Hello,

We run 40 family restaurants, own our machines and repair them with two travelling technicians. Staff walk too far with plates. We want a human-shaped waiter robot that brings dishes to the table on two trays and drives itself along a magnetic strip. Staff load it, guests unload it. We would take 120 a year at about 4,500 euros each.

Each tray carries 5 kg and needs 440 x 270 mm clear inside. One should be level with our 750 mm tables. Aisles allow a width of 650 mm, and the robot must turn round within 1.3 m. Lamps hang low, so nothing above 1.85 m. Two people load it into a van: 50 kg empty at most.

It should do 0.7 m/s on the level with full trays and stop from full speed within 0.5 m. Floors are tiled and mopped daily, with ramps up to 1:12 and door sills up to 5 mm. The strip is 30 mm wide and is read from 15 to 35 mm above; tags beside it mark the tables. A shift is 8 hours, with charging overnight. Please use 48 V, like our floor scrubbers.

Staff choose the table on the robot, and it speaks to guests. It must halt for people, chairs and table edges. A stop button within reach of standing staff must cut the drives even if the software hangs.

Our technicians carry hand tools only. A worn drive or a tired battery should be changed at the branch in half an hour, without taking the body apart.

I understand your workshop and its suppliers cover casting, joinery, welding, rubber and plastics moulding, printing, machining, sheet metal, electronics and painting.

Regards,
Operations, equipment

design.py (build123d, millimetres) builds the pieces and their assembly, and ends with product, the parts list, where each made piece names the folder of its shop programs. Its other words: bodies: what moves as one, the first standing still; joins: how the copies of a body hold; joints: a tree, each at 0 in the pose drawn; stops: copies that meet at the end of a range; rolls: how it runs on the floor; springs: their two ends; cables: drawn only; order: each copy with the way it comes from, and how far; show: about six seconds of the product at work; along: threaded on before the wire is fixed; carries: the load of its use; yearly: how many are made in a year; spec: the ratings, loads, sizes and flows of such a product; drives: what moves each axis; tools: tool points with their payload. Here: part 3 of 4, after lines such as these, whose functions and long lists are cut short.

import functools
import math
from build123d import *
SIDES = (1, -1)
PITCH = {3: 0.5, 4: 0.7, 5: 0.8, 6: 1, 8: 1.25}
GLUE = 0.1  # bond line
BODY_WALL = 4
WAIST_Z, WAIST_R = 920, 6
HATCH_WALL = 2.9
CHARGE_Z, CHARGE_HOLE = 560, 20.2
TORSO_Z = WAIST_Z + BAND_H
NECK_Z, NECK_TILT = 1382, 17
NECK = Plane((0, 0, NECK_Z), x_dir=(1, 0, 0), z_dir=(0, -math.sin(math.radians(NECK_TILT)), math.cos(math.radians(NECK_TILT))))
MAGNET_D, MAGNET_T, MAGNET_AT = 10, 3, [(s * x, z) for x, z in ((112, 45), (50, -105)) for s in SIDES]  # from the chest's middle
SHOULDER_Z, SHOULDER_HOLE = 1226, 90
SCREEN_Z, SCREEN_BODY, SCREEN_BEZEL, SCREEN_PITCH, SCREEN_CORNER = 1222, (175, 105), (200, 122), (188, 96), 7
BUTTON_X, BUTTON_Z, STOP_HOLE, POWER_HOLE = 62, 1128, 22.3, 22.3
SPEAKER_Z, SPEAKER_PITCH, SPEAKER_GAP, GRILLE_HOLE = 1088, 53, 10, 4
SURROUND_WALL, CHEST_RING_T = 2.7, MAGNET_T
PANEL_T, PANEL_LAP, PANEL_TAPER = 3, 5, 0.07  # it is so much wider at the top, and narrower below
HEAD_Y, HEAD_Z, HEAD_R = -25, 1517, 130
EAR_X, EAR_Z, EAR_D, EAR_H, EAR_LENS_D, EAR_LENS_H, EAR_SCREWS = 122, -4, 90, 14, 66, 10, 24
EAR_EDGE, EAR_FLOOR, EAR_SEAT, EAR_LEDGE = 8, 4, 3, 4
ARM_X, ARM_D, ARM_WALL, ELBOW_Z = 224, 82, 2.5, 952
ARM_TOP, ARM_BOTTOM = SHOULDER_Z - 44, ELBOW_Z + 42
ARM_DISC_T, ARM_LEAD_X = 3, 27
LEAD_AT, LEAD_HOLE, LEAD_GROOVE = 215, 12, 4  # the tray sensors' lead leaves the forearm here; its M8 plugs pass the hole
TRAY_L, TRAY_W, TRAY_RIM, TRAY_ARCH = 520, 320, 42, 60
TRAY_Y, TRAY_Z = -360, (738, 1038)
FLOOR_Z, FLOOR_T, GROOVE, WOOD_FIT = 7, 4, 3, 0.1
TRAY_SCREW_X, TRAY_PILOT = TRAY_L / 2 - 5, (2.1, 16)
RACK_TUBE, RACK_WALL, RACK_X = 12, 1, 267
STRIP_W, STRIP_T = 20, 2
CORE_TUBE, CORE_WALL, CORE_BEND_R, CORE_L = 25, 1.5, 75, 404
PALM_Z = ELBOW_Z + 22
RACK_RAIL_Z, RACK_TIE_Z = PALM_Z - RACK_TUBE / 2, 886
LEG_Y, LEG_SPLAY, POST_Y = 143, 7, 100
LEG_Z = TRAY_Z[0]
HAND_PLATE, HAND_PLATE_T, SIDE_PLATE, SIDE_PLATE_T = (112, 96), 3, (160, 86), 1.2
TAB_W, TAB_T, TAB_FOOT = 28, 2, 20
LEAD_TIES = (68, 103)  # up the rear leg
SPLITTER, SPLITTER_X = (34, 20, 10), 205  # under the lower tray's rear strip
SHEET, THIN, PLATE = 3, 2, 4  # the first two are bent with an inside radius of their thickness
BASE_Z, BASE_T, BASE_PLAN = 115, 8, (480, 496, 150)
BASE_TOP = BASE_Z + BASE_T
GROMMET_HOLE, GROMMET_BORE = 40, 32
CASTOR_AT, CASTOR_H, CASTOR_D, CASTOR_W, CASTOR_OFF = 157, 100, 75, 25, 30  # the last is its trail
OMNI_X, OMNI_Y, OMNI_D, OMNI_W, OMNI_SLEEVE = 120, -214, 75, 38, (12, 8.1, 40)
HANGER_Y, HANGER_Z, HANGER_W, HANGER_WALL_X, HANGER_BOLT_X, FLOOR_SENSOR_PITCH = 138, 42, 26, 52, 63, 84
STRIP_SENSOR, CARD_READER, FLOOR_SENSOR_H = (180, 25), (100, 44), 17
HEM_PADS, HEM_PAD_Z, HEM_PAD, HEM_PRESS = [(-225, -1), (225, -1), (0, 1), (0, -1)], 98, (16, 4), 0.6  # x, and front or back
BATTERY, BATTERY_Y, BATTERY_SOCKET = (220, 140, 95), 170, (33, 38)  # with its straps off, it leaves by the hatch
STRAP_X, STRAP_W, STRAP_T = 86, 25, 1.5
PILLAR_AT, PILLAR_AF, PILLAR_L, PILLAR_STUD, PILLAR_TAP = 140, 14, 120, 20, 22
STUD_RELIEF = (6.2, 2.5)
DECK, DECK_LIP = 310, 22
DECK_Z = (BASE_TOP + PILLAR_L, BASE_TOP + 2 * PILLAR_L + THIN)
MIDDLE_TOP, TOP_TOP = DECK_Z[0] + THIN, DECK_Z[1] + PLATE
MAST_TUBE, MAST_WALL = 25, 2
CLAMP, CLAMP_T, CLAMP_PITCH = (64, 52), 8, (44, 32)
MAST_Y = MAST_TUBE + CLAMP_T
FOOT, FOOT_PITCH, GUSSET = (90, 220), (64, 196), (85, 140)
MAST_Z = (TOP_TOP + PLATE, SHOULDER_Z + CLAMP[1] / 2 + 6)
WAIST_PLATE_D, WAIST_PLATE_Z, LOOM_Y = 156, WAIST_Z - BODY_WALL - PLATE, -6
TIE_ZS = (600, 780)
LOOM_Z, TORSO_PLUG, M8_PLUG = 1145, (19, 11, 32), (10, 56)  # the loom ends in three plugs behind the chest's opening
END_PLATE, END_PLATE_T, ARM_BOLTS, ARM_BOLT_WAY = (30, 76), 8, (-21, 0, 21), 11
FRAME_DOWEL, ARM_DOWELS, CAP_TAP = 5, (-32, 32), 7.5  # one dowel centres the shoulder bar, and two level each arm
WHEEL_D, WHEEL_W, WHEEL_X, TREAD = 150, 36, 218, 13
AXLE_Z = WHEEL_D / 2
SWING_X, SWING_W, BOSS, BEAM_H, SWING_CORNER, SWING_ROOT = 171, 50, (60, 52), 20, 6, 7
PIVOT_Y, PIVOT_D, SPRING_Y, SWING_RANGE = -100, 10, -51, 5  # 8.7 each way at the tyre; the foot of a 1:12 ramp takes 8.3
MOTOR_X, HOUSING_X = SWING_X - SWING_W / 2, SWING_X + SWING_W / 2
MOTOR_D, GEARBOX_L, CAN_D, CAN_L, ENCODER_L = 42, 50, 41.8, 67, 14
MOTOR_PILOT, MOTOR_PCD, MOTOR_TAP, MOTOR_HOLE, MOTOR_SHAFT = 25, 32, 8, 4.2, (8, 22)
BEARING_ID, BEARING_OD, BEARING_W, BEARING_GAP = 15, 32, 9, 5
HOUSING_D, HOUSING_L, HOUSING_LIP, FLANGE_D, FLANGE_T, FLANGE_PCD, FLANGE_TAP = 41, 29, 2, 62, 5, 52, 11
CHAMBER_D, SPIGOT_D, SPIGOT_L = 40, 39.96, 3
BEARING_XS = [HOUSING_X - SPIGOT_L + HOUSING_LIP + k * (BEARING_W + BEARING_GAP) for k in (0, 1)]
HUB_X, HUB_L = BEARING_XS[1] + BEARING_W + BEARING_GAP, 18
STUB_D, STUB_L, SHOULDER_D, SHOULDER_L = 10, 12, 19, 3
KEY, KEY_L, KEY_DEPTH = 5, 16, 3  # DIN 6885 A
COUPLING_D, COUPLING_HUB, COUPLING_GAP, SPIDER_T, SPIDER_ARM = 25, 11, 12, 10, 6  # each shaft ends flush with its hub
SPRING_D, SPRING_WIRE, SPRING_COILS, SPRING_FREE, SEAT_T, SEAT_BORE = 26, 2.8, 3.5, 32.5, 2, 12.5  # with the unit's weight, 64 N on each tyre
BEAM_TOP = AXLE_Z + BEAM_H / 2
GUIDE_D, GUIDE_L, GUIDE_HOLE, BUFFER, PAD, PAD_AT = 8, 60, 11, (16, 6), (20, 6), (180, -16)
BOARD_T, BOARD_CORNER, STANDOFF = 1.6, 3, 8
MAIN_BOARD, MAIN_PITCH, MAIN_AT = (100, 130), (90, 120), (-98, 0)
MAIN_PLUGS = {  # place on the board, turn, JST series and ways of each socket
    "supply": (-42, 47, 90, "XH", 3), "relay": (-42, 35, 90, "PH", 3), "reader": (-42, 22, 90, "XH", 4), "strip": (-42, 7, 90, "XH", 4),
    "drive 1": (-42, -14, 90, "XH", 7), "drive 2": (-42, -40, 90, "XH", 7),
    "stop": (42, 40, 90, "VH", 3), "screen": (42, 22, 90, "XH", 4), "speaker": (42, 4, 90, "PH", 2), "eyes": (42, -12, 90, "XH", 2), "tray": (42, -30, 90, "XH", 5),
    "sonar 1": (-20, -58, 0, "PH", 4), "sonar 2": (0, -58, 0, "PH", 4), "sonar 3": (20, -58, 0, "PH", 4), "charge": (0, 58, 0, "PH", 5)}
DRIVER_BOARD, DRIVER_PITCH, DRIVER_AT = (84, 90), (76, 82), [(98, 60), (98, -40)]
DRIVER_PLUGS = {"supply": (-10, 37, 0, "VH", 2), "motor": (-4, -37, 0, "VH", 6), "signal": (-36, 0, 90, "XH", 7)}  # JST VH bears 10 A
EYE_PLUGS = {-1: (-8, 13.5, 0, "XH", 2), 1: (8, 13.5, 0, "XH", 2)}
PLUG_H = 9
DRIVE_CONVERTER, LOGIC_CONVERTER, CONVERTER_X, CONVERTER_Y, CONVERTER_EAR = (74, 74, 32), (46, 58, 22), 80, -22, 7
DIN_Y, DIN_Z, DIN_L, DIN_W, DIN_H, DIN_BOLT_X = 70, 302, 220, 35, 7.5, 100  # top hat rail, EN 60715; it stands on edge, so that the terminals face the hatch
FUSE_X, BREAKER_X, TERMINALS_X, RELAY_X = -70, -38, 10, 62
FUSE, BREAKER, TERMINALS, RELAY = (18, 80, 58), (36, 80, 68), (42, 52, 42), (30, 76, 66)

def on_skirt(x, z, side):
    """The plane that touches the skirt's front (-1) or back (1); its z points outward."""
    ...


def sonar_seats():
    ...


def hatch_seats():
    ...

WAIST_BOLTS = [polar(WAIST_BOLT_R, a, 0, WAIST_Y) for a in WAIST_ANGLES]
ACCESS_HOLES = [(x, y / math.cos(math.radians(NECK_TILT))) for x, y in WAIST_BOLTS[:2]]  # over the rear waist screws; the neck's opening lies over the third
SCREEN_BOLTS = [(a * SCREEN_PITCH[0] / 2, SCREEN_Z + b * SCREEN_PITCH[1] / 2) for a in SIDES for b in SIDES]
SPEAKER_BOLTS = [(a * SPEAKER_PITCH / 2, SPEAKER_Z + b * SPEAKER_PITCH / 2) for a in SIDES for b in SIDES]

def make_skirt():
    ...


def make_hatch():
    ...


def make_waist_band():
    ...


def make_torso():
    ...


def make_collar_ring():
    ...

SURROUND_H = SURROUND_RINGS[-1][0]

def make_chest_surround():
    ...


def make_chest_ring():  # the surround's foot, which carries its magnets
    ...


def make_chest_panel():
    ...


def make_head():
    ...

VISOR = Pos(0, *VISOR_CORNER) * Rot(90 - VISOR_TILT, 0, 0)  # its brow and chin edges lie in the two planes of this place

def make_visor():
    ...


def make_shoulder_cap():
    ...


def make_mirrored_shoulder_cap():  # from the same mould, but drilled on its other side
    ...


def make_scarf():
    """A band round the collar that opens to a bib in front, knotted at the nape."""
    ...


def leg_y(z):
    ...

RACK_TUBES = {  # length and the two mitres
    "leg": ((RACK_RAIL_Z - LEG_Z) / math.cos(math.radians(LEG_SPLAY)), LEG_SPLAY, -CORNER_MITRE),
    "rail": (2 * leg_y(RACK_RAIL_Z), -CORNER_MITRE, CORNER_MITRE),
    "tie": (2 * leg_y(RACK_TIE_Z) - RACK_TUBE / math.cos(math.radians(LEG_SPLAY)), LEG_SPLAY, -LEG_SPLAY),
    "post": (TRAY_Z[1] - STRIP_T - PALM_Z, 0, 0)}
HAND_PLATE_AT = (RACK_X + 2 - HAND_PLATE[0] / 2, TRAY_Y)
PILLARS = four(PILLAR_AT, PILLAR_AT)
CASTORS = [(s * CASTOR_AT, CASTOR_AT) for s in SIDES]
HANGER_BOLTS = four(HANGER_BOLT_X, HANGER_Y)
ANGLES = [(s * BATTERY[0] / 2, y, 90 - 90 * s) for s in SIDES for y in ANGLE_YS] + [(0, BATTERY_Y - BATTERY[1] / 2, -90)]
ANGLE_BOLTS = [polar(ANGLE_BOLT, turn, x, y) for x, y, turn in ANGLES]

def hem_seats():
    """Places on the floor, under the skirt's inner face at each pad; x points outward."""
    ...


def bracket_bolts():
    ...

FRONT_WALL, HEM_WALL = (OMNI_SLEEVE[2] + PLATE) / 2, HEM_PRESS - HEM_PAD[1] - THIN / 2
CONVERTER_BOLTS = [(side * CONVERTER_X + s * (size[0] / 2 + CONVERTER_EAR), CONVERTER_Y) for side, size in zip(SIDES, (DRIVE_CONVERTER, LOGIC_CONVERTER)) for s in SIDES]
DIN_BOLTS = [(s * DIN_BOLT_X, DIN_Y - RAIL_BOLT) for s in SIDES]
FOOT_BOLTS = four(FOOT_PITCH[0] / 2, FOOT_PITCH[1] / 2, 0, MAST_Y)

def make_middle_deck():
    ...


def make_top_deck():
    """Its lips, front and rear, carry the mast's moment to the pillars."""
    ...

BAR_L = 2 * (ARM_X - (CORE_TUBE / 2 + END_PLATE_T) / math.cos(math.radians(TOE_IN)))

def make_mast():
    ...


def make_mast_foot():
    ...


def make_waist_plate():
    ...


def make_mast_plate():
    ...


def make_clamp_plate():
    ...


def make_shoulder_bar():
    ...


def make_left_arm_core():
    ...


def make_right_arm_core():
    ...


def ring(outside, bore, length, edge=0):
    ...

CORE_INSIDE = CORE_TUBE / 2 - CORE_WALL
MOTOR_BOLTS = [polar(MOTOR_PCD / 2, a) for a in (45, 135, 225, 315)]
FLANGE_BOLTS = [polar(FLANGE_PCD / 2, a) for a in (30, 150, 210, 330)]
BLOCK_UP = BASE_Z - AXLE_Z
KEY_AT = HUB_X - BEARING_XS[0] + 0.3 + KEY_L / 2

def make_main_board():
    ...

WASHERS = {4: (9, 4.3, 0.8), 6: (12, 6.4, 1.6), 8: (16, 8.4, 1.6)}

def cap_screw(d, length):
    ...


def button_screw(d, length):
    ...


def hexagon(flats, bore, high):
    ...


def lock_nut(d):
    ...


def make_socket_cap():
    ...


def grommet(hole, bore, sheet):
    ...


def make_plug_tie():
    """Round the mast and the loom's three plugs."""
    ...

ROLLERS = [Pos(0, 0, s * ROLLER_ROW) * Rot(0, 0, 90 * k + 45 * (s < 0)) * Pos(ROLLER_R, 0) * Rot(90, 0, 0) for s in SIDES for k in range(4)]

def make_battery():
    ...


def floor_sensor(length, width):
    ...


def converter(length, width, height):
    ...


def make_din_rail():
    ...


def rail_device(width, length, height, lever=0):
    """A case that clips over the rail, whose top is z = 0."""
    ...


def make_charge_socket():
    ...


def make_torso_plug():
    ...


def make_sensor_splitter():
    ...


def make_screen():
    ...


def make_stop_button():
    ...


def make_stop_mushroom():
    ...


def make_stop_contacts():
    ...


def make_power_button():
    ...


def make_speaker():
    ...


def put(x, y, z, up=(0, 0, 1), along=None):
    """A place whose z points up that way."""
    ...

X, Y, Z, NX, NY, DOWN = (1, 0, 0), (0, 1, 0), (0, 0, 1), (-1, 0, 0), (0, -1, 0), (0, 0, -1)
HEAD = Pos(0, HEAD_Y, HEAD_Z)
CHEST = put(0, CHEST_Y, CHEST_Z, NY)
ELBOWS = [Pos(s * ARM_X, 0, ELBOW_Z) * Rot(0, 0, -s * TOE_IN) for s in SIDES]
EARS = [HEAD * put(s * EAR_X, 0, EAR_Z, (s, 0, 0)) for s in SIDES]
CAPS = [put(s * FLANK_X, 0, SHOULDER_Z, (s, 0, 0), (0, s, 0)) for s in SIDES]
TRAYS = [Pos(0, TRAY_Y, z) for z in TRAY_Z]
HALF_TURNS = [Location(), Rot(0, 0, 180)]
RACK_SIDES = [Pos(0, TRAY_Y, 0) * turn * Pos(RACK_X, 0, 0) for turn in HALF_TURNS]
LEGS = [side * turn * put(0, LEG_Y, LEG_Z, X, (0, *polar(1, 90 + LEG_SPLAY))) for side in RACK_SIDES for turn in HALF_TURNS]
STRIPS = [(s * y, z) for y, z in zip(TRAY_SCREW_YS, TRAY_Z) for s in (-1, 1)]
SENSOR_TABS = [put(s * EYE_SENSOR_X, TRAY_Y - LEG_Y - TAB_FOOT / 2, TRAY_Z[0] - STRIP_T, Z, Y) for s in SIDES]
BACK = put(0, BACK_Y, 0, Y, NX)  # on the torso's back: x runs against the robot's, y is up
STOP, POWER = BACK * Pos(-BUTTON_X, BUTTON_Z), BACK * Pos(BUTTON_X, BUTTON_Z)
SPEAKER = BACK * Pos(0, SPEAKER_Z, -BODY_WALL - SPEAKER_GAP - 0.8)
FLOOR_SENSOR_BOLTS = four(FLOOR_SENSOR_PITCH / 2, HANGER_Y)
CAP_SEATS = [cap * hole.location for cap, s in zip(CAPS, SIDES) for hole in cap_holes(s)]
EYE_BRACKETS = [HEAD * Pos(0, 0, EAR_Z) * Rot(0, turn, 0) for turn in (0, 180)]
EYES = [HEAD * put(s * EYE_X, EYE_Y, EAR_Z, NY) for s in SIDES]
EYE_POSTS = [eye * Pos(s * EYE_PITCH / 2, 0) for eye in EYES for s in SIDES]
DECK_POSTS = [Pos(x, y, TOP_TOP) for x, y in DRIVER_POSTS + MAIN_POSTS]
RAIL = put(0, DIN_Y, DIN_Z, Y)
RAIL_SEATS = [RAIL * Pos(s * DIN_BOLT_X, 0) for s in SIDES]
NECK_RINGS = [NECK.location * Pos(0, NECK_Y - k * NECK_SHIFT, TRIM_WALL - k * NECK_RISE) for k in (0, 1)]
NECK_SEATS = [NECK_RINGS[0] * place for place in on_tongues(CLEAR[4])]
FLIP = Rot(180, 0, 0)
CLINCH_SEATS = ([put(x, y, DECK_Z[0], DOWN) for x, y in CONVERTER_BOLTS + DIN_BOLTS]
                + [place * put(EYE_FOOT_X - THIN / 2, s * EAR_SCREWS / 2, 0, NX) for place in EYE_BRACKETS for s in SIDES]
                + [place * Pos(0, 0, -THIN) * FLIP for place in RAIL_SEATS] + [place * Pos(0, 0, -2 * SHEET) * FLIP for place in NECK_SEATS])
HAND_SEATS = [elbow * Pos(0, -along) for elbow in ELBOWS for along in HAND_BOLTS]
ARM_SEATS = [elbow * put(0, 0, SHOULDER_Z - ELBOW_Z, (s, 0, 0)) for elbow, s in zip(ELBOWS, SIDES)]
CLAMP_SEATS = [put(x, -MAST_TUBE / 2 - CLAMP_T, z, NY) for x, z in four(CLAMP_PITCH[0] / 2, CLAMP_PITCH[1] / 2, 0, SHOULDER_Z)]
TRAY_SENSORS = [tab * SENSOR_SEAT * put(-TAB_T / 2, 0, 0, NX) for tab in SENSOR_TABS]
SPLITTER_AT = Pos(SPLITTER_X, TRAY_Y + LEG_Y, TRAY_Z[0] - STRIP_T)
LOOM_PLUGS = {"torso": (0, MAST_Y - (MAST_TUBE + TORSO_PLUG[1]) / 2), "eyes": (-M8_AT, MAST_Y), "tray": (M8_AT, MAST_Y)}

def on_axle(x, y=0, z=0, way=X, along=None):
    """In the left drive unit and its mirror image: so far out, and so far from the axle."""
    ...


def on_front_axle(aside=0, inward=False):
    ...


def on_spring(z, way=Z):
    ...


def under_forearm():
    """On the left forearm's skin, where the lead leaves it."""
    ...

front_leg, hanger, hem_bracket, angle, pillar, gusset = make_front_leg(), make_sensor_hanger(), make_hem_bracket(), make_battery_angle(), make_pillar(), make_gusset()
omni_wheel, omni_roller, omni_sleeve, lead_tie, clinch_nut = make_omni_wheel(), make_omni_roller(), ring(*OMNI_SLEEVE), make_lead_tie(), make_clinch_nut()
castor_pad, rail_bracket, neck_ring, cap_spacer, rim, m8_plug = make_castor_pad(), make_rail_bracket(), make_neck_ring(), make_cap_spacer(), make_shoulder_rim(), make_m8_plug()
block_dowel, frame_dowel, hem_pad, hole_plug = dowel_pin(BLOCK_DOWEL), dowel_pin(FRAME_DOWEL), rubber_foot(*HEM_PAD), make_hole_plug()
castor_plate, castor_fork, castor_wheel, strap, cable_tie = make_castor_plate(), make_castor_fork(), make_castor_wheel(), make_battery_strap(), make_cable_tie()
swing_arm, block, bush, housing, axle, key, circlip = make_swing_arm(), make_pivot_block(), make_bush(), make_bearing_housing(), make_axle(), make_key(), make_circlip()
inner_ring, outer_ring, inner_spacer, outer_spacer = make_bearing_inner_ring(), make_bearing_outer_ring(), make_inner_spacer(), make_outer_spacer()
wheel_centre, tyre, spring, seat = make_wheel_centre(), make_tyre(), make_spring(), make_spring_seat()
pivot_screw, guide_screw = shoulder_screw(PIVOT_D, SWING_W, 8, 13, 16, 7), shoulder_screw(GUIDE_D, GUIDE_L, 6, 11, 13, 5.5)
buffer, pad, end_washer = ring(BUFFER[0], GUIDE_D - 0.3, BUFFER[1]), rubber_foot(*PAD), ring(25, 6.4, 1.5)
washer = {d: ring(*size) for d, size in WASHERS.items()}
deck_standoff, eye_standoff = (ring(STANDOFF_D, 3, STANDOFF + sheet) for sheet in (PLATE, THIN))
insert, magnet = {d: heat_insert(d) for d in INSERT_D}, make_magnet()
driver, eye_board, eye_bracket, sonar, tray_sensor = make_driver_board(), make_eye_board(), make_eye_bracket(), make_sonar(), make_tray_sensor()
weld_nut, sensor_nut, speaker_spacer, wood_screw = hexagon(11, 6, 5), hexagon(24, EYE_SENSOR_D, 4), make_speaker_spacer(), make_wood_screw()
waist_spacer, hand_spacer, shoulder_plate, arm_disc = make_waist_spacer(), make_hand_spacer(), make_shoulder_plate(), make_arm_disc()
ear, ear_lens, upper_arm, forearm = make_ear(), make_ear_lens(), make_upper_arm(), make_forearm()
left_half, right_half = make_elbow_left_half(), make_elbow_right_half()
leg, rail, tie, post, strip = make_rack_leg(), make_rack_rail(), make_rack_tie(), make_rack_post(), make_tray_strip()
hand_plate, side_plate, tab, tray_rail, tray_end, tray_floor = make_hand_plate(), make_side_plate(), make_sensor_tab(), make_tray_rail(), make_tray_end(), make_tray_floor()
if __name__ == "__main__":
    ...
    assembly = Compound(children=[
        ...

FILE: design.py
        *[place * housing for place in on_axle(HOUSING_X - SPIGOT_L)],  # Bearing housing
        *[place * cap_screw(4, 14) for y, z in FLANGE_BOLTS for place in on_axle(HOUSING_X + FLANGE_T, y, z)],  # Housing screw
        *[place * outer_ring for x in BEARING_XS for place in on_axle(x)],  # Bearing outer ring
        *[place * inner_ring for x in BEARING_XS for place in on_axle(x)],  # Bearing inner ring
        *[place * outer_spacer for place in on_axle(BEARING_XS[0] + BEARING_W)],  # Outer spacer
        *[place * inner_spacer for x in BEARING_XS for place in on_axle(x + BEARING_W)],  # Inner spacer
        *[place * circlip for place in on_axle(BEARING_XS[1] + BEARING_W)],  # Circlip
        *[place * axle for place in on_axle(BEARING_XS[0])],  # Axle
        *[place * key for place in on_axle(BEARING_XS[0] + KEY_AT, 0, BEARING_ID / 2 - KEY_DEPTH, Z)],  # Key
        *[place * wheel_centre for place in on_axle(WHEEL_X)],  # Wheel centre
        *[place * tyre for place in on_axle(WHEEL_X)],  # Tyre
        *[place * end_washer for place in on_axle(HUB_X + HUB_L)],  # Wheel washer
        *[place * button_screw(6, 16) for place in on_axle(HUB_X + HUB_L + 1.5)],  # Wheel screw
        *[place * seat for place in on_spring(BEAM_TOP) + on_spring(BASE_Z, DOWN)],  # Spring seat
        *[place * spring for place in on_spring(BEAM_TOP + SEAT_T)],  # Spring
        *[place * guide_screw for place in on_spring(BASE_Z, DOWN)],  # Guide screw
        *[place * buffer for place in on_spring(BASE_Z - GUIDE_L)],  # Rebound washer
        *[place * pad for place in on_axle(*PAD_AT, BLOCK_UP, Z)],  # Bump pad
        *[Pos(0, s * HANGER_Y, HANGER_Z) * hanger for s in SIDES],  # Sensor hanger
        *[put(x, y, BASE_Z - THIN, DOWN) * cap_screw(5, 8) for x, y in HANGER_BOLTS],  # Hanger screw
        put(0, -HANGER_Y, HANGER_Z, DOWN) * floor_sensor(*STRIP_SENSOR),  # Strip sensor-1
        put(0, HANGER_Y, HANGER_Z, DOWN) * floor_sensor(*CARD_READER),  # Card reader-1
        *[put(x, y, HANGER_Z - FLOOR_SENSOR_H, DOWN) * button_screw(4, 25) for x, y in FLOOR_SENSOR_BOLTS],  # Floor sensor screw
        *[Pos(x, y, HANGER_Z + THIN) * lock_nut(4) for x, y in FLOOR_SENSOR_BOLTS],  # Floor sensor nut
        Pos(0, BATTERY_Y, BASE_TOP) * make_battery(),  # Battery-1
        *[Pos(x, y, BASE_TOP) * Rot(0, 0, turn) * angle for x, y, turn in ANGLES],  # Battery angle
        *[Pos(x, y, BASE_TOP + THIN) * cap_screw(5, 10) for x, y in ANGLE_BOLTS],  # Angle screw
        *[put(s * STRAP_X, BATTERY_Y, BASE_Z + (BATTERY[2] + BASE_T) / 2, X) * strap for s in SIDES],  # Battery strap
        *[Pos(x, y, z) * pillar for z in (BASE_TOP, MIDDLE_TOP) for x, y in PILLARS],  # Pillar
        *[put(x, y, BASE_Z, DOWN) * lock_nut(8) for x, y in PILLARS],  # Pillar nut
        Pos(0, 0, DECK_Z[0]) * make_middle_deck(),  # Middle deck-1
        *[place * clinch_nut for place in CLINCH_SEATS],  # Clinch nut
        Pos(0, 0, DECK_Z[1]) * make_top_deck(),  # Top deck-1
        *[Pos(x, y, TOP_TOP) * cap_screw(8, 16) for x, y in PILLARS],  # Deck screw
        Pos(CONVERTER_X, CONVERTER_Y, MIDDLE_TOP) * converter(*DRIVE_CONVERTER),  # Drive converter-1
        Pos(-CONVERTER_X, CONVERTER_Y, MIDDLE_TOP) * converter(*LOGIC_CONVERTER),  # Logic converter-1
        *[Pos(x, y, MIDDLE_TOP + 3) * cap_screw(4, 8) for x, y in CONVERTER_BOLTS],  # Converter screw
        *[Pos(x, DIN_Y, MIDDLE_TOP) * Rot(0, 0, 90) * rail_bracket for x, _ in DIN_BOLTS],  # Rail bracket
        RAIL * make_din_rail(),  # DIN rail-1
        *[place * cap_screw(4, 8) for place in [Pos(x, y, MIDDLE_TOP + THIN) for x, y in DIN_BOLTS] + [seat * Pos(0, 0, 1) for seat in RAIL_SEATS]],  # Rail screw
        RAIL * Pos(FUSE_X, 0, DIN_H) * rail_device(*FUSE, 4),  # Fuse holder-1
        RAIL * Pos(BREAKER_X, 0, DIN_H) * rail_device(*BREAKER, 10),  # Breaker-1
        RAIL * Pos(TERMINALS_X, 0, DIN_H) * rail_device(*TERMINALS),  # Terminal block-1
        RAIL * Pos(RELAY_X, 0, DIN_H) * rail_device(*RELAY),  # Drive relay-1
        *[place * Pos(0, 0, -PLATE) * deck_standoff for place in DECK_POSTS],  # Deck standoff
        *[place * Pos(0, 0, -THIN) * eye_standoff for place in EYE_POSTS],  # Eye standoff
        *[Pos(x, y, TOP_TOP + STANDOFF) * driver for x, y in DRIVER_AT],  # Driver board
        Pos(*MAIN_AT, TOP_TOP + STANDOFF) * make_main_board(),  # Main board-1
        *[place * Pos(0, 0, STANDOFF + BOARD_T) * cap_screw(3, 6) for place in DECK_POSTS + EYE_POSTS],  # Board screw
        Pos(0, MAST_Y, TOP_TOP) * make_mast_foot(),  # Mast foot-1
        put(0, MAST_Y, MAST_Z[0], X, Z) * make_mast(),  # Mast-1
        *[Pos(0, MAST_Y, MAST_Z[0]) * turn * put(-PLATE / 2, MAST_TUBE / 2, 0, X) * gusset for turn in HALF_TURNS],  # Gusset
        Pos(0, 0, WAIST_PLATE_Z) * make_waist_plate(),  # Waist plate-1
        *[put(x, y, WAIST_PLATE_Z, DOWN) * weld_nut for x, y in WAIST_BOLTS],  # Weld nut
        Pos(0, LOOM_Y, WAIST_PLATE_Z) * grommet(GROMMET_HOLE, GROMMET_BORE, PLATE),  # Waist grommet-1
        put(0, MAST_TUBE / 2 + CLAMP_T, SHOULDER_Z, NY) * make_mast_plate(),  # Mast plate-1
        *[place * frame_dowel for place in [put(0, MAST_TUBE / 2 + CLAMP_T, SHOULDER_Z, NY)]
          + [seat * Pos(0, z, -CORE_TUBE / 2 - END_PLATE_T) for seat in ARM_SEATS for z in ARM_DOWELS]],  # Frame dowel
        put(0, -MAST_TUBE / 2, SHOULDER_Z, NY) * make_clamp_plate(),  # Clamp plate-1
        *[Pos(x, y, MAST_Z[0]) * cap_screw(6, 20) for x, y in FOOT_BOLTS],  # Foot screw
        *[put(x, y, DECK_Z[1], DOWN) * washer[6] for x, y in FOOT_BOLTS],  # Foot washer
        *[put(x, y, DECK_Z[1] - WASHERS[6][2], DOWN) * lock_nut(6) for x, y in FOOT_BOLTS],  # Foot nut
        *[Pos(0, MAST_Y - 6, z) * cable_tie for z in TIE_ZS],  # Cable tie
        Pos(*LOOM_PLUGS["torso"], LOOM_Z) * make_torso_plug(),  # Torso plug-1
        Pos(*LOOM_PLUGS["eyes"], LOOM_Z) * m8_plug,  # Eye plug-1
        Pos(*LOOM_PLUGS["tray"], LOOM_Z) * m8_plug,  # Tray plug-1
        Pos(0, MAST_Y, LOOM_Z - 8) * make_plug_tie(),  # Plug tie-1
        Location() * make_skirt(),  # Skirt-1
        *[seat.location * sonar for seat in sonar_seats()],  # Sonar
        on_skirt(0, CHARGE_Z, 1).location * make_charge_socket(),  # Charge socket-1
        on_skirt(0, CHARGE_Z, 1).location * Pos(0, 0, -BODY_WALL - 3.2) * hexagon(24, 20, 3),  # Charge socket nut-1
        on_skirt(0, CHARGE_Z, 1).location * Pos(0, 0, 2.5) * make_socket_cap(),  # Socket cap-1
        *[seat * hem_bracket for seat in hem_seats()],  # Hem bracket
        *[seat * put(HEM_WALL + THIN / 2, 0, HEM_PAD_Z, NX) * hem_pad for seat in hem_seats()],  # Hem pad
        *[put(x, y, BASE_Z - THIN, DOWN) * cap_screw(5, 8) for x, y in bracket_bolts()],  # Bracket screw
        *[seat.location * insert[4] for seat in hatch_seats()],  # Hatch insert
        Location() * make_hatch(),  # Hatch-1
        *[seat.offset(HATCH_WALL + GLUE).location * button_screw(4, 8) for seat in hatch_seats()],  # Hatch screw
        Pos(0, 0, WAIST_Z) * make_waist_band(),  # Waist band-1
        *[Pos(x, y, WAIST_Z) * waist_spacer for x, y in WAIST_BOLTS],  # Waist spacer
        Location() * make_torso(),  # Torso-1
        *[Pos(x, y, TORSO_Z + BODY_WALL) * end_washer for x, y in WAIST_BOLTS],  # Waist washer
        *[Pos(x, y, TORSO_Z + BODY_WALL + 1.5) * cap_screw(6, 65) for x, y in WAIST_BOLTS],  # Waist screw

        *[NECK.location * Pos(x, y) * hole_plug for x, y in ACCESS_HOLES],  # Hole plug
        BACK * Pos(0, SCREEN_Z) * make_screen(),  # Touch screen-1
        *[BACK * Pos(x, z, 5) * button_screw(3, 10) for x, z in SCREEN_BOLTS],  # Screen screw
        *[BACK * Pos(x, z) * insert[3] for x, z in SCREEN_BOLTS],  # Screen insert
        STOP * make_stop_button(),  # Stop button-1
        STOP * make_stop_mushroom(),  # Stop mushroom-1
        STOP * Pos(0, 0, -BODY_WALL - 6) * ring(29, 22, 6),  # Stop button nut-1
        STOP * make_stop_contacts(),  # Stop contacts-1
        POWER * make_power_button(),  # Power button-1
        POWER * Pos(0, 0, -BODY_WALL - 3) * hexagon(25, 22, 3),  # Power button nut-1
        SPEAKER * make_speaker(),  # Loudspeaker-1
        *[BACK * Pos(x, z, -BODY_WALL - SPEAKER_GAP) * speaker_spacer for x, z in SPEAKER_BOLTS],  # Speaker spacer
        *[BACK * Pos(x, z) * button_screw(3, 8) for x, z in SPEAKER_BOLTS],  # Speaker screw
        *[SPEAKER * Pos(x, z - SPEAKER_Z) * FLIP * cap_screw(3, 5) for x, z in SPEAKER_BOLTS],  # Spacer screw
        Pos(-BAR_L / 2, 0, SHOULDER_Z) * make_shoulder_bar(),  # Shoulder bar-1
        *[place * Pos(0, 0, -CORE_TUBE / 2 - END_PLATE_T) * shoulder_plate for place in ARM_SEATS],  # Shoulder plate
        *[place * cap_screw(6, 40) for place in CLAMP_SEATS],  # Clamp screw
        ELBOWS[0] * make_left_arm_core(),  # Left arm core-1
        ELBOWS[1] * make_right_arm_core(),  # Right arm core-1
        *[place * Pos(0, z, -CORE_INSIDE) * cap_screw(6, 10) for place in ARM_SEATS for z in ARM_BOLTS],  # Arm screw
        *[Pos(s * ARM_X, 0, ARM_BOTTOM) * upper_arm for s in SIDES],  # Upper arm
        *[place * Pos(0, 0, ARM_TOP - ARM_DISC_T - ELBOW_Z) * arm_disc for place in ELBOWS],  # Arm disc
        *[place * left_half for place in ELBOWS],  # Elbow left half
        *[place * right_half for place in ELBOWS],  # Elbow right half
        *[place * Rot(90, 0, 0) * forearm for place in ELBOWS],  # Forearm
        *[place * Pos(0, 0, -CORE_INSIDE) * hand_spacer for place in HAND_SEATS],  # Hand spacer
        under_forearm() * Pos(0, 0, -LEAD_GROOVE) * grommet(LEAD_HOLE, 8, LEAD_GROOVE),  # Lead grommet-1
        CAPS[0] * make_shoulder_cap(),  # Shoulder cap-1
        CAPS[1] * make_mirrored_shoulder_cap(),  # Mirrored shoulder cap-1
        *[place * FLIP * cap_spacer for place in CAP_SEATS],  # Cap spacer
        *[place * cap_screw(4, 50) for place in CAP_SEATS],  # Cap screw
        *[place * rim for place in CAPS],  # Shoulder rim
        CHEST * make_chest_surround(),  # Chest surround-1
        CHEST * make_chest_ring(),  # Chest ring-1
        *[CHEST * Pos(x, y, z) * magnet for z in (-MAGNET_T, 0) for x, y in MAGNET_AT],  # Magnet
        CHEST * Pos(0, 0, SURROUND_H - SURROUND_WALL - PANEL_T) * make_chest_panel(),  # Chest panel-1
        NECK.offset(GLUE).location * make_collar_ring(),  # Collar ring-1
        HEAD * make_head(),  # Head-1
        *[place * neck_ring for place in NECK_RINGS],  # Neck ring
        *[place * cap_screw(4, 10) for place in NECK_SEATS],  # Neck screw
        *[place * eye_bracket for place in EYE_BRACKETS],  # Eye bracket
        *[place * Pos(0, 0, STANDOFF) * eye_board for place in EYES],  # Eye board
        *[place * ear for place in EARS],  # Ear
        *[place * Pos(s * EAR_SCREWS / 2, 0, EAR_FLOOR) * button_screw(4, 12) for place in EARS for s in SIDES],  # Ear screw
        *[place * Pos(0, 0, EAR_H - EAR_SEAT) * ear_lens for place in EARS],  # Ear lens
        HEAD * VISOR * make_visor(),  # Visor-1
        NECK.offset(GLUE).location * make_scarf(),  # Scarf-1
        *[place * leg for place in LEGS],  # Rack leg
        *[side * put(0, -leg_y(RACK_RAIL_Z), RACK_RAIL_Z, X) * rail for side in RACK_SIDES],  # Rack rail
        *[side * put(0, -RACK_TUBES["tie"][0] / 2, RACK_TIE_Z, X) * tie for side in RACK_SIDES],  # Rack tie
        *[side * put(0, s * POST_Y, PALM_Z, X, Z) * post for side in RACK_SIDES for s in SIDES],  # Rack post
        *[put(0, TRAY_Y + y, z, DOWN) * strip for y, z in STRIPS],  # Tray strip
        *[put(s * HAND_PLATE_AT[0], HAND_PLATE_AT[1], PALM_Z + HAND_PLATE_T * (s < 0), (0, 0, s), (s, 0, 0)) * hand_plate for s in SIDES],  # Hand plate
        *[side * put(RACK_TUBE / 2, 0, (RACK_RAIL_Z + RACK_TIE_Z) / 2, X) * side_plate for side in RACK_SIDES],  # Side plate
        *[place * tab for place in SENSOR_TABS],  # Sensor tab
        *[place * tray_sensor for place in TRAY_SENSORS],  # Tray sensor
        *[place * Pos(0, 0, z) * sensor_nut for z in (0, -TAB_T - 4) for place in TRAY_SENSORS],  # Tray sensor nut
        SPLITTER_AT * make_sensor_splitter(),  # Sensor splitter-1
        *[place * FLIP * Pos(0, 0, CORE_TUBE / 2) * button_screw(6, 50) for place in HAND_SEATS],  # Hand screw
        *[place * Pos(0, 0, PALM_Z - ELBOW_Z + HAND_PLATE_T) * washer[6] for place in HAND_SEATS],  # Hand washer
        *[place * Pos(0, 0, PALM_Z - ELBOW_Z + HAND_PLATE_T + WASHERS[6][2]) * lock_nut(6) for place in HAND_SEATS],  # Hand nut
        *[LEGS[0] * put(along, -2.5, 0, X) * lead_tie for along in LEAD_TIES],  # Lead tie
        *[tray * turn * put(0, TRAY_W / 2, 0, NY) * tray_rail for tray in TRAYS for turn in HALF_TURNS],  # Tray rail
        *[tray * turn * put(-TRAY_L / 2, 0, 0, X) * tray_end for tray in TRAYS for turn in HALF_TURNS],  # Tray end
        *[tray * Pos(0, 0, FLOOR_Z) * tray_floor for tray in TRAYS],  # Tray floor
        *[put(s * TRAY_SCREW_X, TRAY_Y + y, z - STRIP_T, DOWN) * wood_screw for y, z in STRIPS for s in SIDES],  # Tray screw
    ])


# ---------------------------------------------------------------- cables
def cable(d, finish, *corners, ends_on="chassis"):
    """A lead along these corners, each bent at 3.3 diameters."""
    corners = [Vector(p) for p in corners]
    ways = [(b - a).normalized() for a, b in zip(corners, corners[1:])]
    spots = [(corners[0], ways[0])]
    for corner, before, after in zip(corners[1:], ways, ways[1:]):
        back = 3.3 * d * math.tan(math.radians(before.get_angle(after) / 2))
        spots += [(corner - before * back, before), (corner + after * back, after)]
    spots.append((corners[-1], ways[-1]))
    bodies = ["chassis"] * (len(spots) - 1) + [ends_on]
    return {"d": d, "finish": finish, "through": [[body, [round(c, 2) for c in p], [round(c, 4) for c in way]] for body, (p, way) in zip(bodies, spots)]}


def rising(x, y, z, to):
    return [(x, y, z), (x, y, to)]


PLUG_TOP = STANDOFF + BOARD_T + PLUG_H
ABOVE_MAIN, BESIDE_DECK = TOP_TOP + 38, -DECK / 2 - 20
JOINS_MAST = {lane: TIE_ZS[0] - 50 - 22 * lane for lane in (-1, 0, 1)}  # the furthest lane joins lowest
RED, BLACK, GREY = "red plastic", "black plastic", "grey plastic"


def from_main(plug, to=ABOVE_MAIN):
    return rising(MAIN_AT[0] + MAIN_PLUGS[plug][0], MAIN_AT[1] + MAIN_PLUGS[plug][1], TOP_TOP + PLUG_TOP, to)


def over_edge(plug, down_to):
    """From the main board over the deck's edge and down."""
    up = from_main(plug)
    return up + rising(BESIDE_DECK, up[0][1], ABOVE_MAIN, down_to)


def from_driver(k, plug, to=ABOVE_MAIN):
    return rising(DRIVER_AT[k][0] + DRIVER_PLUGS[plug][0], DRIVER_AT[k][1] + DRIVER_PLUGS[plug][1], TOP_TOP + PLUG_TOP, to)


def over_far_edge(k, plug, down_to):
    """From a driver board over the deck's edge and down."""
    up = from_driver(k, plug)
    return up + rising(-BESIDE_DECK, up[0][1], ABOVE_MAIN, down_to)


def in_plug(name, end, lane=0, row=0):
    """At the lower (-1) or upper (1) end of one of the loom's plugs."""
    x, y = LOOM_PLUGS[name]
    if name == "torso":
        return x + 6 * lane, y + 2.5 - 5 * row, LOOM_Z + end * TORSO_PLUG[2] / 2
    return x, y, LOOM_Z + end * M8_PLUG[1] / 2


def up_mast(name, lane, row):
    """In from the side, up the mast's front under its ties, through the waist plate, and into this plug."""
    x, y, end = 7.5 * lane, MAST_Y - MAST_TUBE / 2 - 3 - 5.5 * row, in_plug(name, -1, lane, row)
    return [(-34, y, JOINS_MAST[lane]), *rising(x, y, JOINS_MAST[lane], TIE_ZS[1] + 30), *rising(x, y - 22, WAIST_Z - 40, TORSO_Z + 40), (*end[:2], end[2] - 40), end]


def to_loom(plug, name, lane, row):
    return from_main(plug, JOINS_MAST[lane] - 20) + up_mast(name, lane, row)


def from_loom(name, to, lane=0, row=0):
    return rising(*in_plug(name, 1, lane, row), to)


def onto(place, at, straight):
    """The last stretch, onto the back of a unit that lies at this depth."""
    return [(place * Pos(0, 0, -at - more)).position for more in (straight, 0)]


WIRE_Y, UNDER_RAIL, OVER_RAIL = DIN_Y + DIN_H + 7, MIDDLE_TOP + 4, DECK_Z[1] - 9


def wire_way(x, size, to, outer=False):
    """Out of a rail device's top or bottom, to this height."""
    return rising(x, WIRE_Y + 10 * outer, DIN_Z + math.copysign(size[1] / 2, to - DIN_Z), to)


def power_cables():
    socket_x, socket_y, socket_z = BATTERY_SOCKET[0], BATTERY_Y + BATTERY_SOCKET[1], BASE_TOP + BATTERY[2] + 12
    low, high, z = UNDER_RAIL, OVER_RAIL, MIDDLE_TOP + 12
    plus, minus, drive_rear = BREAKER_X - 9, BREAKER_X + 9, CONVERTER_Y + DRIVE_CONVERTER[1] / 2
    charge = on_skirt(0, CHARGE_Z, 1).location
    inlet = onto(charge * Pos(-4, 0), 22, 26)
    sense = onto(charge * Pos(4, 0), 22, 26)
    return [
        cable(3.2, RED, *rising(-socket_x - 4, socket_y, socket_z, low), *wire_way(FUSE_X, FUSE, low)[::-1]),
        cable(3.2, BLACK, *rising(minus, socket_y, socket_z, low), *wire_way(minus, BREAKER, low, True)[::-1]),
        cable(3.2, RED, *wire_way(FUSE_X, FUSE, high), *wire_way(plus, BREAKER, high)[::-1]),
        cable(3.2, RED, *wire_way(plus, BREAKER, low), *wire_way(TERMINALS_X - 16, TERMINALS, low)[::-1]),
        cable(3.2, BLACK, *wire_way(minus, BREAKER, high), *wire_way(TERMINALS_X - 10, TERMINALS, high)[::-1]),
        cable(5.5, BLACK, *wire_way(TERMINALS_X + 14, TERMINALS, z), (TERMINALS_X + 14, 45, z), (CONVERTER_X - 14, 45, z), (CONVERTER_X - 14, drive_rear, z)),
        cable(5.5, BLACK, (CONVERTER_X - 4, drive_rear, z + 6), (CONVERTER_X - 4, 42, z + 6), (RELAY_X + 8, 42, high + 3), *wire_way(RELAY_X + 8, RELAY, high + 3)[::-1]),
        *[cable(4.5, BLACK, *over_far_edge(k, "supply", low), (PILLAR_AT - 8, WIRE_Y + 10 * (1 - k), low), *wire_way(RELAY_X, RELAY, low, k == 0)[::-1]) for k in (0, 1)],
        cable(4, BLACK, *wire_way(TERMINALS_X - 6, TERMINALS, z), (TERMINALS_X - 6, CONVERTER_Y + 20, z), (LOGIC_CONVERTER[0] / 2 - CONVERTER_X, CONVERTER_Y + 20, z)),
        cable(4, BLACK, *over_edge("supply", z), (-CONVERTER_X - 14, 34, z), (-CONVERTER_X - 14, CONVERTER_Y + LOGIC_CONVERTER[1] / 2, z)),
        cable(3.5, BLACK, *over_edge("relay", high), (RELAY_X - 8, 55, high), *wire_way(RELAY_X - 8, RELAY, high)[::-1]),
        cable(4.5, BLACK, *rising(socket_x, socket_y, socket_z, low), *wire_way(TERMINALS_X + 16, TERMINALS, low, True)[::-1]),
        cable(4.5, BLACK, *wire_way(TERMINALS_X + 6, TERMINALS, z, True), *rising(TERMINALS_X + 6, socket_y - 25, z, TOP_TOP + 60), inlet[0] - Vector(0, 0, 50), *inlet),
        cable(3.5, GREY, *from_main("charge", sense[0].Z), *sense)]


def base_cables():
    leads, tail, aside = [], MOTOR_X - GEARBOX_L - CAN_L - ENCODER_L - 4.5, CAN_D * 0.2
    for k, (s, body) in enumerate(zip(SIDES, ("left swing arm", "right swing arm"))):
        level, across = BASE_TOP + 30 + 8 * k, ABOVE_MAIN + 25 + 8 * k
        leads += [cable(5, BLACK, *over_far_edge(k, "motor", level), *rising(-s * 7, s * aside, level, AXLE_Z), (s * tail, s * aside, AXLE_Z), ends_on=body),
                  cable(4.5, GREY, *from_main(f"drive {k + 1}", across), (0, MAST_Y - FOOT[1] / 2 + 9, across), *from_driver(k, "signal", across)[::-1])]
    low, high = HANGER_Z - 8, BASE_Z - 14
    leads += [cable(3.5, GREY, *over_edge("strip", BASE_TOP + 16), *rising(-4, -10, BASE_TOP + 16, high), *rising(0, 50 - HANGER_Y, high, low), (0, STRIP_SENSOR[1] / 2 - HANGER_Y, low)),
              cable(3.5, GREY, *over_edge("reader", BASE_TOP + 24), *rising(-12, 0, BASE_TOP + 24, high + 1), *rising(-30, HANGER_Y - 50, high + 1, low), (-30, HANGER_Y - CARD_READER[1] / 2, low))]
    for k, seat in enumerate(sonar_seats(), 1):
        end = onto(seat.location, 20, 25)
        leads.append(cable(3.5, GREY, *from_main(f"sonar {k}", ABOVE_MAIN + 5 * k), (end[0].X, end[0].Y, ABOVE_MAIN + 5 * k), *end))
    return leads


def loom_cables():
    """The loom ends in its plugs; the torso's and the head's own leads begin there."""
    stop, power, screen = onto(STOP, 47, 30), onto(POWER, 30, 35), onto(BACK * Pos(45, SCREEN_Z - 36), 28, 72)
    magnet = onto(SPEAKER * put(0, 0, -26, X), 22.2, 20)
    eye = [[(place * Pos(*EYE_PLUGS[s][:2], PLUG_TOP + more)).position for more in (0, 12)] for place, s in ((EYES[0], 1), (EYES[0], -1), (EYES[1], 1))]
    brow, behind, over = eye[0][1] + Vector(0, 0, 22), DECK / 2 + 22, LOOM_Z + TORSO_PLUG[2] / 2 + 16
    return [
        cable(4, BLACK, *to_loom("stop", "torso", 1, 0)), cable(4.5, GREY, *to_loom("screen", "torso", 0, 0)), cable(3.5, BLACK, *to_loom("speaker", "torso", 0, 1)),
        cable(3, BLACK, *to_loom("eyes", "eyes", -1, 1)), cable(3.5, BLACK, *to_loom("tray", "tray", 1, 1)),
        cable(4, BLACK, *wire_way(TERMINALS_X - 6, TERMINALS, MIDDLE_TOP + 12, True), (TERMINALS_X - 6, behind, MIDDLE_TOP + 12), (-30, behind, TOP_TOP + 25), (-30, 90, TOP_TOP + 35),
              (-40, 30, JOINS_MAST[-1] - 30), *up_mast("torso", -1, 0)),
        cable(4, BLACK, *from_loom("torso", over, 1, 0), (BUTTON_X, 15, over), *stop),
        cable(4, BLACK, *from_loom("torso", over, -1, 0), (-BUTTON_X, 15, over), *power),
        cable(4.5, GREY, *from_loom("torso", screen[0].Z), *screen),
        cable(3.5, BLACK, *from_loom("torso", over + 6, 0, 1), (magnet[0].X, 8, over + 6), (magnet[0].X, 45, SPEAKER_Z + 30), *magnet),
        cable(3, BLACK, *from_loom("eyes", SHOULDER_Z + 60), *rising(0, HEAD_Y, NECK_Z - 50, NECK_Z + 60), (brow.X, -60, brow.Z), brow, *eye[0][::-1]),
        cable(3, BLACK, *eye[1], *eye[2][::-1])]


def tray_cables():
    """Down the left arm beside its core, out under the forearm, and down the rack's rear leg to the splitter."""
    drop = SHOULDER_Z - ELBOW_Z - 26
    close = -CORE_TUBE / 2 - 5
    arm = [(-ARM_LEAD_X, 0, drop), (-ARM_LEAD_X, 0, 0), (close, -95, 0), (close, -135, 0), (close, -165, close), (0, -190, close), (0, -LEAD_AT, close), (0, -LEAD_AT, -62)]
    leg = [(RACK_X, TRAY_Y + leg_y(z) + behind, z) for z, behind in ((LEG_Z + 120, 9), (LEG_Z + 40, 9))]
    inlet, outlets = onto(SPLITTER_AT * put(0, 0, -SPLITTER[2] / 2, NX), SPLITTER[0] / 2, 20), [onto(SPLITTER_AT * put(0, -5 * s, -SPLITTER[2] / 2, X), SPLITTER[0] / 2, 30) for s in SIDES]
    return [cable(3.5, BLACK, *from_loom("tray", ELBOW_Z + drop - 8), (70, 8, ELBOW_Z + drop), *[(ELBOWS[0] * Pos(p)).position for p in arm], *leg,
                  *rising(RACK_X, TRAY_Y + LEG_Y + 16, LEG_Z + 12, inlet[0].Z), *inlet),
            *[cable(3.5, BLACK, *outlet[::-1], *onto(sensor, 42, 40)) for outlet, sensor in zip(outlets, TRAY_SENSORS)]]


# ---------------------------------------------------------------- product
def first(count, *names):
    return [f"{name}-{k}" for name in names for k in range(1, count + 1)]


def pick(name, *numbers):
    return [f"{name}-{k}" for k in numbers]


def made(names, material, finish, **more):
    return {name: {"folder": name.lower().replace(" ", "_"), "material": material, "finish": finish, **more} for name in names.split(", ")}


def bought(names, what, material=None, finish=None, grams=None, **more):
    facts = {"bought": what, "material": material, "finish": finish, "grams": grams, **more}
    return {name: {key: value for key, value in facts.items() if value} for name in names.split(", ")}


def thread(male, d, start, end, pitch=None, at=(0, 0)):
    return {"male": male, "d": d, "pitch": pitch or PITCH[d], "from": [*at, start], "to": [*at, end]}


WHITE, PURPLE, STEEL, ZINC_STEEL, FRAME = "white paint", "#9c1f96 paint", "mild steel S235", "zinc steel", "dark grey paint"
CASTOR, MOTOR = "swivel castor, top plate 77 x 67, 75 x 25 rubber, 60 kg", "planetary gear motor 42 mm, 24 V, 110 rpm, 2.7 N m, encoder"
WHEEL, STOP_BUTTON = "drive wheel 150 x 36, polyurethane on aluminium, bore 15 with keyway", "emergency stop button 22 mm, twist release, 1 NC, 10 A"
OMNI, COUPLING = "double omni wheel 75 x 38, rubber rollers, ball bearings, bore 8, 35 kg", "jaw coupling 25 x 34 for set screws, bores 8 and 10, 9 N m"

PIECES = {
    **made("Skirt, Torso, Head, Forearm", "PA6", WHITE), **made("Waist band, Shoulder cap, Mirrored shoulder cap", "PA6", PURPLE), **made("Shoulder rim", "foam", "white plastic"),
    **made("Hatch", "ABS", WHITE), **made("Chest surround, Chest ring, Collar ring, Ear, Elbow left half, Elbow right half", "ABS", PURPLE),
    **made("Upper arm", "PVC", WHITE), **made("Arm disc", "ABS", "white plastic"), **made("Chest panel", "acrylic", "white plastic"),
    **made("Visor", "acrylic", "black plastic"), **made("Ear lens", "acrylic", "grey plastic"),  # both are smoked, not opaque, and the eyes shine through the visor
    **made("Rack leg, Rack rail, Rack tie, Rack post, Tray strip, Hand plate, Side plate, Sensor tab", "stainless steel 304", "polished stainless steel"),
    **made("Tray rail, Tray end", "acacia", "teak"), **made("Tray floor", "plywood", "teak"),  # a teak-coloured varnish, not teak
    **made("Mast, Mast foot, Gusset, Waist plate, Mast plate, Clamp plate, Shoulder bar, Shoulder plate, Left arm core, Right arm core", STEEL, FRAME),
    **made("Sensor hanger, Hem bracket, Battery angle, Rail bracket, Eye bracket, Castor pad", STEEL, ZINC_STEEL),
    **made("Front leg, Middle deck, Top deck, Neck ring", "aluminium 5052-H32", "aluminium"),
    **made("Base plate, Swing arm, Pivot block, Bearing housing, Hand spacer, Waist spacer, Cap spacer", "aluminium 6061-T6", "aluminium"),
    **made("Pillar", "aluminium 6061-T6", "aluminium", threads=[thread(True, 8, -STUD_RELIEF[1], -PILLAR_STUD), thread(False, 8, PILLAR_L, PILLAR_L - PILLAR_TAP)]),
    **made("Inner spacer, Outer spacer", "free-cutting steel 11SMnPb30", "steel"), **made("Axle", "steel C45", "blackened steel"),
    **made("Spring seat", "acetal (POM)", "white plastic"), **made("Spring", "spring steel", ZINC_STEEL),
    **made("Main board, Driver board, Eye board", "FR4", "green plastic"),

    # Screws that have no lock nut get threadlocker. The pillars, which are aluminium, are tightened to 7 N m, and the waist screws, which clamp nylon, to 3 N m.
    **bought("Spacer screw", "ISO4762 M3x5"), **bought("Board screw", "ISO4762 M3x6"), **bought("Converter screw, Rail screw", "ISO4762 M4x8"), **bought("Motor screw, Neck screw", "ISO4762 M4x10"),
    **bought("Housing screw", "ISO4762 M4x14"), **bought("Cap screw", "ISO4762 M4x50"), **bought("Hanger screw, Bracket screw", "ISO4762 M5x8"), **bought("Angle screw", "ISO4762 M5x10"),
    **bought("Leg screw", "ISO4762 M5x12"), **bought("Block screw", "ISO4762 M5x60"), **bought("Arm screw", "ISO4762 M6x10"), **bought("Foot screw", "ISO4762 M6x20"),
    **bought("Clamp screw", "ISO4762 M6x40"), **bought("Waist screw", "ISO4762 M6x65"), **bought("Deck screw", "ISO4762 M8x16"),
    **bought("Castor screw", "ISO4762 M8x40"), **bought("Front axle", "ISO4762 M8x60"),
    **bought("Speaker screw", "ISO7380 M3x8"), **bought("Screen screw", "ISO7380 M3x10"), **bought("Hatch screw", "ISO7380 M4x8"), **bought("Ear screw", "ISO7380 M4x12"),
    **bought("Floor sensor screw", "ISO7380 M4x25"), **bought("Wheel screw", "ISO7380 M6x16"), **bought("Hand screw", "ISO7380 M6x50"),
    **bought("Tray screw", "WOOD 3x16"), **bought("Coupling screw", "ISO4026 M4x8"), **bought("Block dowel", "ISO2338 4x12"), **bought("Frame dowel", "ISO2338 5x12"),
    **bought("Floor sensor nut", "ISO10511 M4"), **bought("Foot nut, Hand nut", "ISO7040 M6"), **bought("Castor nut, Pivot nut, Pillar nut, Front axle nut", "ISO7040 M8"),
    **bought("Foot washer, Hand washer", "ISO7089 M6"), **bought("Pivot washer", "ISO7089 M8"),
    **bought("Screen insert", "INSERT M3x4"), **bought("Hatch insert", "INSERT M4x4"), **bought("Clinch nut", "CLINCH M4"),
    **bought("Eye standoff", "STANDOFF M3x10"), **bought("Deck standoff", "STANDOFF M3x12"), **bought("Magnet", "MAGNET 10x3"),
    **bought("Bump pad", "FOOT 20x6"), **bought("Hem pad", "FOOT 16x4"), **bought("Bearing inner ring, Bearing outer ring", "BEARING 6002"),
    **bought("Weld nut", "DIN929 weld nut M6", STEEL, FRAME, threads=[thread(False, 6, 0, 5)]),
    **bought("Wheel washer, Waist washer", "penny washer 6.4 x 25 x 1.5", "steel", ZINC_STEEL),
    **bought("Pivot screw", "ISO7379 shoulder screw 10 x 50, M8", "steel", "blackened steel", threads=[thread(True, 8, 0, -13)]),
    **bought("Guide screw", "ISO7379 shoulder screw 8 x 60, M6", "steel", "blackened steel", threads=[thread(True, 6, 0, -11)]),
    **bought("Hole plug", "snap-in plug for a 16 mm hole in 4 mm sheet", "PA6", "white plastic"), **bought("Socket cap", "push-in dust cap for a 20 mm panel socket", "rubber", "black rubber"),
    **bought("Speaker spacer", "hexagon standoff M3 x 10, female-female, 5.5 across flats, brass", "brass", "brass", threads=[thread(False, 3, end, SPEAKER_GAP / 2) for end in (0, SPEAKER_GAP)]),
    **bought("Pivot bush", "flanged plain bush 10 x 12 x 10", "sintered bronze", "bronze"),
    **bought("Circlip", "DIN472 internal circlip 32 x 1.2", "spring steel", "blackened steel", flexible=True),
    **bought("Key", "DIN6885 A parallel key 5 x 5 x 16", "steel", "steel"),
    **bought("Rebound washer", "rubber washer 16 x 7.7 x 6", "rubber", "black rubber"),
    **bought("Lead grommet", "rubber grommet for a 12 mm hole in 4 mm sheet", "rubber", "black rubber"),
    **bought("Waist grommet", "rubber grommet for a 40 mm hole in 4 mm sheet", "rubber", "black rubber"),
    **bought("Battery strap", "hook-and-loop strap 25 mm", "fabric", "black fabric", flexible=True),
    **bought("Cable tie, Plug tie", "cable tie 4.8 x 200", "PA6", BLACK, flexible=True), **bought("Lead tie", "cable tie 2.5 x 100", "PA6", "white plastic", flexible=True),
    **bought("Scarf", "silk neckerchief, folded to a band", "fabric", "#4aa8dc fabric", 30),
    **bought("Gearbox", MOTOR, "steel and zinc", "steel", 350, threads=[thread(False, 4, 0, -MOTOR_TAP, at=spot) for spot in MOTOR_BOLTS]),
    **bought("Motor", MOTOR, "zinc steel", ZINC_STEEL, 352), **bought("Gearbox shaft", MOTOR, "steel C45", "steel", 11.8),
    **bought("Coupling motor hub, Coupling axle hub", COUPLING, "aluminium", "aluminium",
             threads=[{**thread(False, 4, 0, 0), "from": [0, COUPLING_D / 2, COUPLING_HUB / 2], "to": [0, STUB_D / 2, COUPLING_HUB / 2]}]),
    **bought("Coupling spider", COUPLING, "polyurethane rubber", "red rubber"),
    **bought("Wheel centre", WHEEL, "aluminium", "aluminium"), **bought("Tyre", WHEEL, "polyurethane rubber", "grey rubber", 235),
    **bought("Castor plate", CASTOR, "steel", ZINC_STEEL, 153), **bought("Castor fork", CASTOR, "steel", ZINC_STEEL, 194), **bought("Castor wheel", CASTOR, "rubber", "grey rubber", 92),
    **bought("Omni wheel", OMNI, "aluminium", "aluminium"), **bought("Omni roller", OMNI, "rubber", "black rubber"),
    **bought("Omni sleeve", OMNI, "steel", "steel"),
    **bought("Battery", "lithium-ion battery pack 48 V 12 Ah with protection board (BMS) and thermistor", "PVC", "blue plastic", 4000),
    **bought("Drive converter", "DC-DC converter 48 V to 24 V, 360 W", "aluminium", "aluminium", 290),
    **bought("Logic converter", "DC-DC converter 48 V to 12 V, 36 W", "aluminium", "aluminium", 90),
    **bought("DIN rail", "EN 60715 top hat rail 35 x 7.5", "steel", ZINC_STEEL),
    **bought("Fuse holder", "DIN rail fuse holder with 10 x 38 fuse 15 A", "PA6", GREY, 55),
    **bought("Breaker", "DIN rail DC circuit breaker, two poles, 16 A", "PA6", "white plastic", 220),
    **bought("Terminal block", "DIN rail terminal block, 6 ways of 24 A, two fuse terminals, 2 A and 4 A, and a 100 V 5 A diode terminal", "PA6", GREY, 65),
    **bought("Drive relay", "DIN rail relay, 12 V coil, 16 A contact", "PA6", GREY, 85),
    **bought("Strip sensor", "magnetic guide sensor, 16 points, 12 V, RS-485", "aluminium", BLACK, 130),
    **bought("Card reader", "RFID floor tag reader, 12 V, RS-485", "ABS", BLACK, 90),
    **bought("Sonar", "ultrasonic sensor 22 mm, push-in, 5 V", "ABS", BLACK, 12),
    **bought("Tray sensor", "photoelectric sensor M18, 12 V", "ABS", BLACK, 25, threads=[thread(True, 18, 7, -38, 1)]),
    **bought("Tray sensor nut", "lock nut M18 x 1", "PA6", BLACK, threads=[thread(False, 18, 0, 4, 1)]), **bought("Sensor splitter", "M8 two-way sensor splitter, four pins to 2 x three pins", "PA6", BLACK),
    **bought("Torso plug", "latching wire-to-wire connector, 10 ways at 3 mm, keyed, 5 A", "PA6", BLACK),
    **bought("Eye plug", "M8 cable connector, three pins, keyed, 3 A", "PA6", BLACK), **bought("Tray plug", "M8 cable connector, four pins, keyed, 3 A", "PA6", BLACK),
    **bought("Charge socket", "circular panel socket 20 mm, four pins, 10 A", "zinc", "chrome", 22, threads=[thread(True, 20, 0, -14, 1)]),
    **bought("Charge socket nut", "lock nut M20 x 1", "brass", "chrome", threads=[thread(False, 20, 0, 3, 1)]),
    **bought("Touch screen", "7 inch serial touch screen, 12 V 3 W", "ABS", BLACK, 380),
    **bought("Stop button", STOP_BUTTON, "PA6", BLACK, 18, threads=[thread(True, 22, 0, -13, 1)]),
    **bought("Stop mushroom", STOP_BUTTON, "PA6", RED, 14), **bought("Stop contacts", STOP_BUTTON, "PA6", BLACK, 22),
    **bought("Stop button nut", "ring nut M22 x 1", "PA6", BLACK, threads=[thread(False, 22, 0, 6, 1)]),
    **bought("Power button", "latching push switch 22 mm, 60 V 3 A", "stainless steel", "stainless steel", 32, threads=[thread(True, 22, 0, -16, 1)]),
    **bought("Power button nut", "lock nut M22 x 1", "brass", "chrome", threads=[thread(False, 22, 0, 3, 1)]),
    **bought("Loudspeaker", "loudspeaker 66 mm, 8 ohm 5 W", "steel", BLACK, 150)}

DRIVE_UNITS = {"left": (1, 1), "right": (2, -1)}  # number of its copies, and its side


def in_unit(k, names, count=1):
    return [f"{name}-{k + 2 * n}" for name in names.split(", ") for n in range(count)]


BODIES, JOINTS, STOPS, SPRINGS, DRIVES, JOINS = {"chassis": []}, [], [], [], [], []
for side, (k, s) in DRIVE_UNITS.items():
    arm, wheel = f"{side} swing arm", f"{side} wheel"
    BODIES[arm] = (in_unit(k, "Swing arm, Pivot screw, Pivot washer, Pivot nut, Gearbox, Motor, Bearing housing, Outer spacer, Circlip, Spring seat")
                   + in_unit(k, "Bearing outer ring", 2) + in_unit(k, "Motor screw, Housing screw", 4))
    BODIES[wheel] = (in_unit(k, "Gearbox shaft, Coupling motor hub, Coupling spider, Coupling axle hub, Axle, Key, Wheel centre, Tyre, Wheel washer, Wheel screw")
                     + in_unit(k, "Bearing inner ring, Inner spacer, Coupling screw", 2))
    JOINTS += [{"name": f"{side} swing", "type": "hinge", "on": "chassis", "moves": arm, "at": [s * SWING_X, PIVOT_Y, AXLE_Z], "axis": [1, 0, 0], "range": [-SWING_RANGE, SWING_RANGE]},
               {"name": wheel, "type": "hinge", "on": arm, "moves": wheel, "at": [s * WHEEL_X, 0, AXLE_Z], "axis": [1, 0, 0]}]
    STOPS += [{"joint": f"{side} swing", "at": at, "between": in_unit(k, pair)} for at, pair in ((SWING_RANGE, "Swing arm, Bump pad"), (-SWING_RANGE, "Swing arm, Rebound washer"))]
    SPRINGS.append({"copy": f"Spring-{k}", "from": [arm, [s * SWING_X, SPRING_Y, BEAM_TOP + SEAT_T]], "to": ["chassis", [s * SWING_X, SPRING_Y, BASE_Z - SEAT_T]]})
    DRIVES.append({"joint": wheel, "by": in_unit(k, "Gearbox, Gearbox shaft"), "rated": 2.7, "peak": 6, "speed": 660})  # the speed is that without load; at the rated torque it is about a fifth less
    JOINS += [[copy, f"Pivot block-{k}", "press"] for copy in in_unit(k, "Pivot bush", 2) + pick("Block dowel", 2 * k - 1, 2 * k)] + [[f"Bump pad-{k}", "Base plate-1", "glue"]]
for k, (x, y) in enumerate(CASTORS, 1):
    fork, wheel = f"castor {k}", f"castor wheel {k}"
    BODIES.update({fork: [f"Castor fork-{k}"], wheel: [f"Castor wheel-{k}"]})
    JOINTS += [{"name": fork, "type": "hinge", "on": "chassis", "moves": fork, "at": [x, y, CASTOR_H], "axis": [0, 0, 1]},
               {"name": wheel, "type": "hinge", "on": fork, "moves": wheel, "at": [x, y + CASTOR_OFF, CASTOR_D / 2], "axis": [1, 0, 0]}]

for side, (k, s) in DRIVE_UNITS.items():
    wheel = f"{side} omni wheel"
    BODIES[wheel] = [f"Omni wheel-{k}"]
    JOINTS.append({"name": wheel, "type": "hinge", "on": "chassis", "moves": wheel, "at": [s * OMNI_X, OMNI_Y, OMNI_D / 2], "axis": [1, 0, 0]})
    for n, (copy, roller) in enumerate(zip(in_unit(k, "Omni roller", len(ROLLERS)), ROLLERS), 1):
        pin, name = Plane(on_front_axle()[k - 1] * roller), f"{side} roller {n}"
        BODIES[name] = [copy]
        JOINTS.append({"name": name, "type": "hinge", "on": wheel, "moves": name, "at": [round(c, 3) for c in pin.origin], "axis": [round(c, 4) for c in pin.z_dir]})


def joined(how, to, copies):
    return [[copy, to, how] for copy in copies]


JOINS += joined("weld", "Mast-1", ["Mast foot-1", "Waist plate-1", "Mast plate-1", *first(2, "Gusset")]) + joined("weld", "Mast foot-1", first(2, "Gusset"))
JOINS += joined("weld", "Shoulder bar-1", first(2, "Shoulder plate")) + joined("weld", "Waist plate-1", first(3, "Weld nut"))
JOINS += [["Frame dowel-1", "Mast plate-1", "press"]] + joined("tie", "Plug tie-1", first(1, "Mast", "Torso plug", "Eye plug", "Tray plug"))
JOINS += joined("tie", "Battery-1", first(2, "Battery strap")) + joined("tie", "Mast-1", first(2, "Cable tie")) + joined("tie", "Rack leg-1", first(2, "Lead tie"))
JOINS += joined("tie", "Collar ring-1", ["Scarf-1"]) + joined("snap", "DIN rail-1", first(1, "Fuse holder", "Breaker", "Terminal block", "Drive relay"))
